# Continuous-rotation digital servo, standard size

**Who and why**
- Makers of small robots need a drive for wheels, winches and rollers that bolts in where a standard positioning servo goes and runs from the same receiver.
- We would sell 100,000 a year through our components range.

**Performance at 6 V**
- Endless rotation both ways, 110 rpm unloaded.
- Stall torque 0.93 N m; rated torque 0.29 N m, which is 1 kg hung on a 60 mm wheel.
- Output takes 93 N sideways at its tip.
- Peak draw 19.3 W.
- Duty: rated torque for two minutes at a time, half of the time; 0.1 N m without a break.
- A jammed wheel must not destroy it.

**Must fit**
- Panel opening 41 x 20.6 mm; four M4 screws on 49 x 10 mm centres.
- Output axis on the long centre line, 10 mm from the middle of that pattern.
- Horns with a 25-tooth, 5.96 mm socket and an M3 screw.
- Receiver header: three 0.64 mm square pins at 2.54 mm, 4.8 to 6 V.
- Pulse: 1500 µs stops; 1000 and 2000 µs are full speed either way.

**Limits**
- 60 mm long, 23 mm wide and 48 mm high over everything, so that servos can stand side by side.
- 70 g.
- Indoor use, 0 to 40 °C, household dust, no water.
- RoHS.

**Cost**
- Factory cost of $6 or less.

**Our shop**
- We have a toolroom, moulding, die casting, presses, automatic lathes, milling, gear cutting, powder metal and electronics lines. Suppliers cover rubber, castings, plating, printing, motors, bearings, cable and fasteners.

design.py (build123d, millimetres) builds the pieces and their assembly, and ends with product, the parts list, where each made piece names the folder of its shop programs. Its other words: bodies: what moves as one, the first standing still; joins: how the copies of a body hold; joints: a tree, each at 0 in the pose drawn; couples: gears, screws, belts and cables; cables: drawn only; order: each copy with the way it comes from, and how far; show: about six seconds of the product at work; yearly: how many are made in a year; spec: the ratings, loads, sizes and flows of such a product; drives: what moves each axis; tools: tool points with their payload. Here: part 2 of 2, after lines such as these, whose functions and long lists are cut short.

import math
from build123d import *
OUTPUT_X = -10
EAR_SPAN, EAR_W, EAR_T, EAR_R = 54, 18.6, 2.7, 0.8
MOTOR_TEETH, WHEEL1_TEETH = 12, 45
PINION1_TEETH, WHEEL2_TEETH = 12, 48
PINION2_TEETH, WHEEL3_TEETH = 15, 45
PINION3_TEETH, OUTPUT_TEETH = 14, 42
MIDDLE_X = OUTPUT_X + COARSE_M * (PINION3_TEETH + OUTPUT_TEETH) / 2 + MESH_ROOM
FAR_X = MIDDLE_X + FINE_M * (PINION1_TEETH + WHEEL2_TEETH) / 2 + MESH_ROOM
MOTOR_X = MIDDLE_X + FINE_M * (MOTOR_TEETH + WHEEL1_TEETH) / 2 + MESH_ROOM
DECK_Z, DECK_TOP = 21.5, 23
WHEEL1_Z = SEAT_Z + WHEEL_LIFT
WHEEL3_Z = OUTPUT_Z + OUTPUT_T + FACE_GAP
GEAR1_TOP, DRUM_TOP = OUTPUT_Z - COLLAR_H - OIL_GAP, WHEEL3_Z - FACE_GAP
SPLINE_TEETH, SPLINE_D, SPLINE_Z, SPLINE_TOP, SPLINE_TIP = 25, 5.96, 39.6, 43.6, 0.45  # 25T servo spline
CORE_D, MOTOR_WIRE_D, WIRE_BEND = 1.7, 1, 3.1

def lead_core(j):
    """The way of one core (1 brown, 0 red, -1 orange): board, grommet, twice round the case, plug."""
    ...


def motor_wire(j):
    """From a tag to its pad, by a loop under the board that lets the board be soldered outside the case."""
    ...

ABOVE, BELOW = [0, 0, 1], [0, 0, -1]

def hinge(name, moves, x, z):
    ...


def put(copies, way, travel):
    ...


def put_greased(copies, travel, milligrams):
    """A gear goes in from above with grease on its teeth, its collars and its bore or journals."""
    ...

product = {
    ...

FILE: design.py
    "bodies": {
        "case": ["Middle case-1"],
        "output": ["Output gear-1"],
        "third gear": ["Third wheel-1", "Third pinion-1"],
        "second gear": ["Second wheel-1", "Second pinion-1"],
        "first gear": ["First wheel-1", "First pinion-1"],
        "rotor": ["Motor shaft-1", "Motor pinion-1"],
    },
    "joins": [
        ["Bush-1", "Middle case-1", "press"],
        ["Bush-2", "Top cover-1", "press"],
        ["Motor pinion-1", "Motor shaft-1", "press"],  # on a knurl of 1.6 over its crests, drawn as plain shaft
        ["Middle pin-1", "Middle case-1", "press"],
        ["Far pin-1", "Middle case-1", "press"],
        ["Control board-1", "Middle case-1", "press"],
        ["Relay-1", "Control board-1", "glue"],  # soldered by its legs, which are not drawn
        ["First pinion-1", "First wheel-1", "stake"],
        ["Second pinion-1", "Second wheel-1", "stake"],
        ["Third pinion-1", "Third wheel-1", "stake"],
        ["Label-1", "Top cover-1", "glue"],  # self-adhesive film
    ],
    "joints": [
        hinge("output", "output", OUTPUT_X, SPLINE_Z),
        hinge("third gear", "third gear", MIDDLE_X, WHEEL3_Z),
        hinge("second gear", "second gear", FAR_X, DRUM_TOP),
        hinge("first gear", "first gear", MIDDLE_X, WHEEL1_Z),
        hinge("rotor", "rotor", MOTOR_X, DECK_Z),
    ],
    "couples": [
        {"follows": "third gear", "drive": "output", "ratio": -OUTPUT_TEETH / PINION3_TEETH, "between": ["Third pinion-1", "Output gear-1"]},
        {"follows": "second gear", "drive": "third gear", "ratio": -WHEEL3_TEETH / PINION2_TEETH, "between": ["Second pinion-1", "Third wheel-1"]},
        {"follows": "first gear", "drive": "second gear", "ratio": -WHEEL2_TEETH / PINION1_TEETH, "between": ["First pinion-1", "Second wheel-1"]},
        {"follows": "rotor", "drive": "first gear", "ratio": -WHEEL1_TEETH / MOTOR_TEETH, "between": ["Motor pinion-1", "First wheel-1"]},
    ],
    # Motor 1.71 ohm, 3.6 mN m/A; bridge, shunt and lead add 0.15 ohm, so a stall at 6 V draws 3.2 A and gives 11 mN m net.
    # Meshes, pins and bushes pass 76 % of it at a friction of 0.1 and 63 % at 0.17: 11 mN m x 135 x 0.63 = 0.93 N m at least.
    # The rated torque draws 1 A, for half of the time and two minutes on end; 0.1 N m may run without a break.
    "drives": [{"joint": "output", "by": ["Motor-1", "Motor shaft-1"], "rated": 0.29, "peak": 0.93, "speed": 660, "brake": False}],
    "tools": [{"on": "Output gear-1", "at": [OUTPUT_X, 0, SPLINE_TOP], "payload_kg": 1}],
    # Supply: 4.8 to 6 V from the receiver on the red (plus) and brown (ground) cores; 15 mA at rest, 0.22 A free, 3.2 A stalled.
    # The cores (0.34 mm2) and the plug bear 3 A without a break, and the stall for the second that it may last.
    # Logic: 3.3 V, 5 mA, from the board's regulator. The orange core brings the pulse of 1000 to 2000 us to the controller,
    # which is loaded through its test pads; its firmware is no part of this design
    # Motor: the board's H-bridge of four MOSFETs (4 A), through the two red wires.
    # Overload: the controller reads the motor's current on a shunt, through an amplifier (1 V per A), and a thermistor beside the motor.
    # It opens the bridge after 1 s above 2.5 A, and cuts the power back as the sum of current squared or the thermistor (80 C) calls for.
    # Neutral: a trimmer on the board's underside, reached by taking off the bottom cover.
    # Relay: its two resting contacts, side by side, short the motor whenever the bridge is off, even without supply.
    # The controller pulls it open before it drives, then holds it at half voltage. At neutral the bridge shorts the motor.
    # There is no holding brake, encoder or stop button: a pulse of 1500 us stops it, and the plug cuts the supply.
    # All solder, on the board and at the wires, is tin-silver-copper (SAC305).
    "cables": [
        {"d": CORE_D, "finish": "#5a302a plastic", "through": lead_core(1)},
        {"d": CORE_D, "finish": "#e01414 plastic", "through": lead_core(0)},
        {"d": CORE_D, "finish": "#ff9f0a plastic", "through": lead_core(-1)},
        {"d": MOTOR_WIRE_D, "finish": "#e01414 plastic", "through": motor_wire(1)},
        {"d": MOTOR_WIRE_D, "finish": "#e01414 plastic", "through": motor_wire(-1)},
    ],
    "order": [
        {"put": ["Middle case-1"]},
        put(["Bush-1", "Middle pin-1", "Far pin-1"], ABOVE, 12),
        {"group": "motor", "steps": [{"put": ["Motor-1", "Motor shaft-1"]}, put(["Motor pinion-1"], ABOVE, 5)]},
        put(["@motor"], BELOW, 25),
        put(["Motor screw-1", "Motor screw-2"], ABOVE, 16),
        # Each wheel is pressed to its pinion's shoulder and staked, over a sizing pin that keeps the bore round.
        # The train is greased as it is built, 0.15 g in all; the bushes come filled with oil.
        {"group": "first gear", "steps": [{"put": ["First pinion-1"]}, put(["First wheel-1"], BELOW, 4)]},
        put_greased(["@first gear"], 15, 30),
        {"group": "second gear", "steps": [{"put": ["Second wheel-1"]}, put(["Second pinion-1"], ABOVE, 4)]},
        put_greased(["@second gear"], 12, 30),
        put_greased(["Output gear-1"], 18, 50),
        {"group": "third gear", "steps": [{"put": ["Third pinion-1"]}, put(["Third wheel-1"], ABOVE, 4)]},
        put_greased(["@third gear"], 16, 40),
        {"group": "top", "steps": [{"put": ["Top cover-1"]}, put(["Bush-2"], BELOW, 14)]},
        put(["@top"], ABOVE, 20),
        # The closed gearbox is turned over into a nest under its ears, so the rest goes in downward.
        # The board comes with the motor wires and the lead soldered in, and with grommet and plug already on the lead;
        # those two are listed where they reach their places
        {"group": "board", "steps": [{"put": ["Control board-1"]}, put(["Relay-1"], ABOVE, 6)]},
        put(["@board"], BELOW, 12),
        # The trimmer is set until the output stands still on a pulse of 1500 us.
        put(["Grommet-1"], BELOW, 8),
        put(["Bottom cover-1"], BELOW, 12),
        put([f"Case screw-{k}" for k in range(1, 5)], BELOW, 33),
        put(["Label-1"], ABOVE, 8),
        put(["Plug-1", "Socket-1", "Socket-2", "Socket-3"], [0, -1, 0], 10),
    ],
    "show": [
        {"move": {"output": 360}, "seconds": 2},
        {"move": {"output": -360}, "seconds": 3, "steady": True},
        {"move": {"output": 0}, "seconds": 1},
    ],
    "spec": {
        "size": [EAR_SPAN, None, SPLINE_TOP], "grams": 62, "volts": 6, "watts": 19.3, "mates": [["Output gear-1", "M3"]],
        "loads": [{"joint": "output", "newton_metres": 0.93}, {"on": "Output gear-1", "newtons": 93, "way": [0, 1, 0], "at": [OUTPUT_X, 0, SPLINE_TOP]}],  # stall, on a 10 mm horn
    },
}
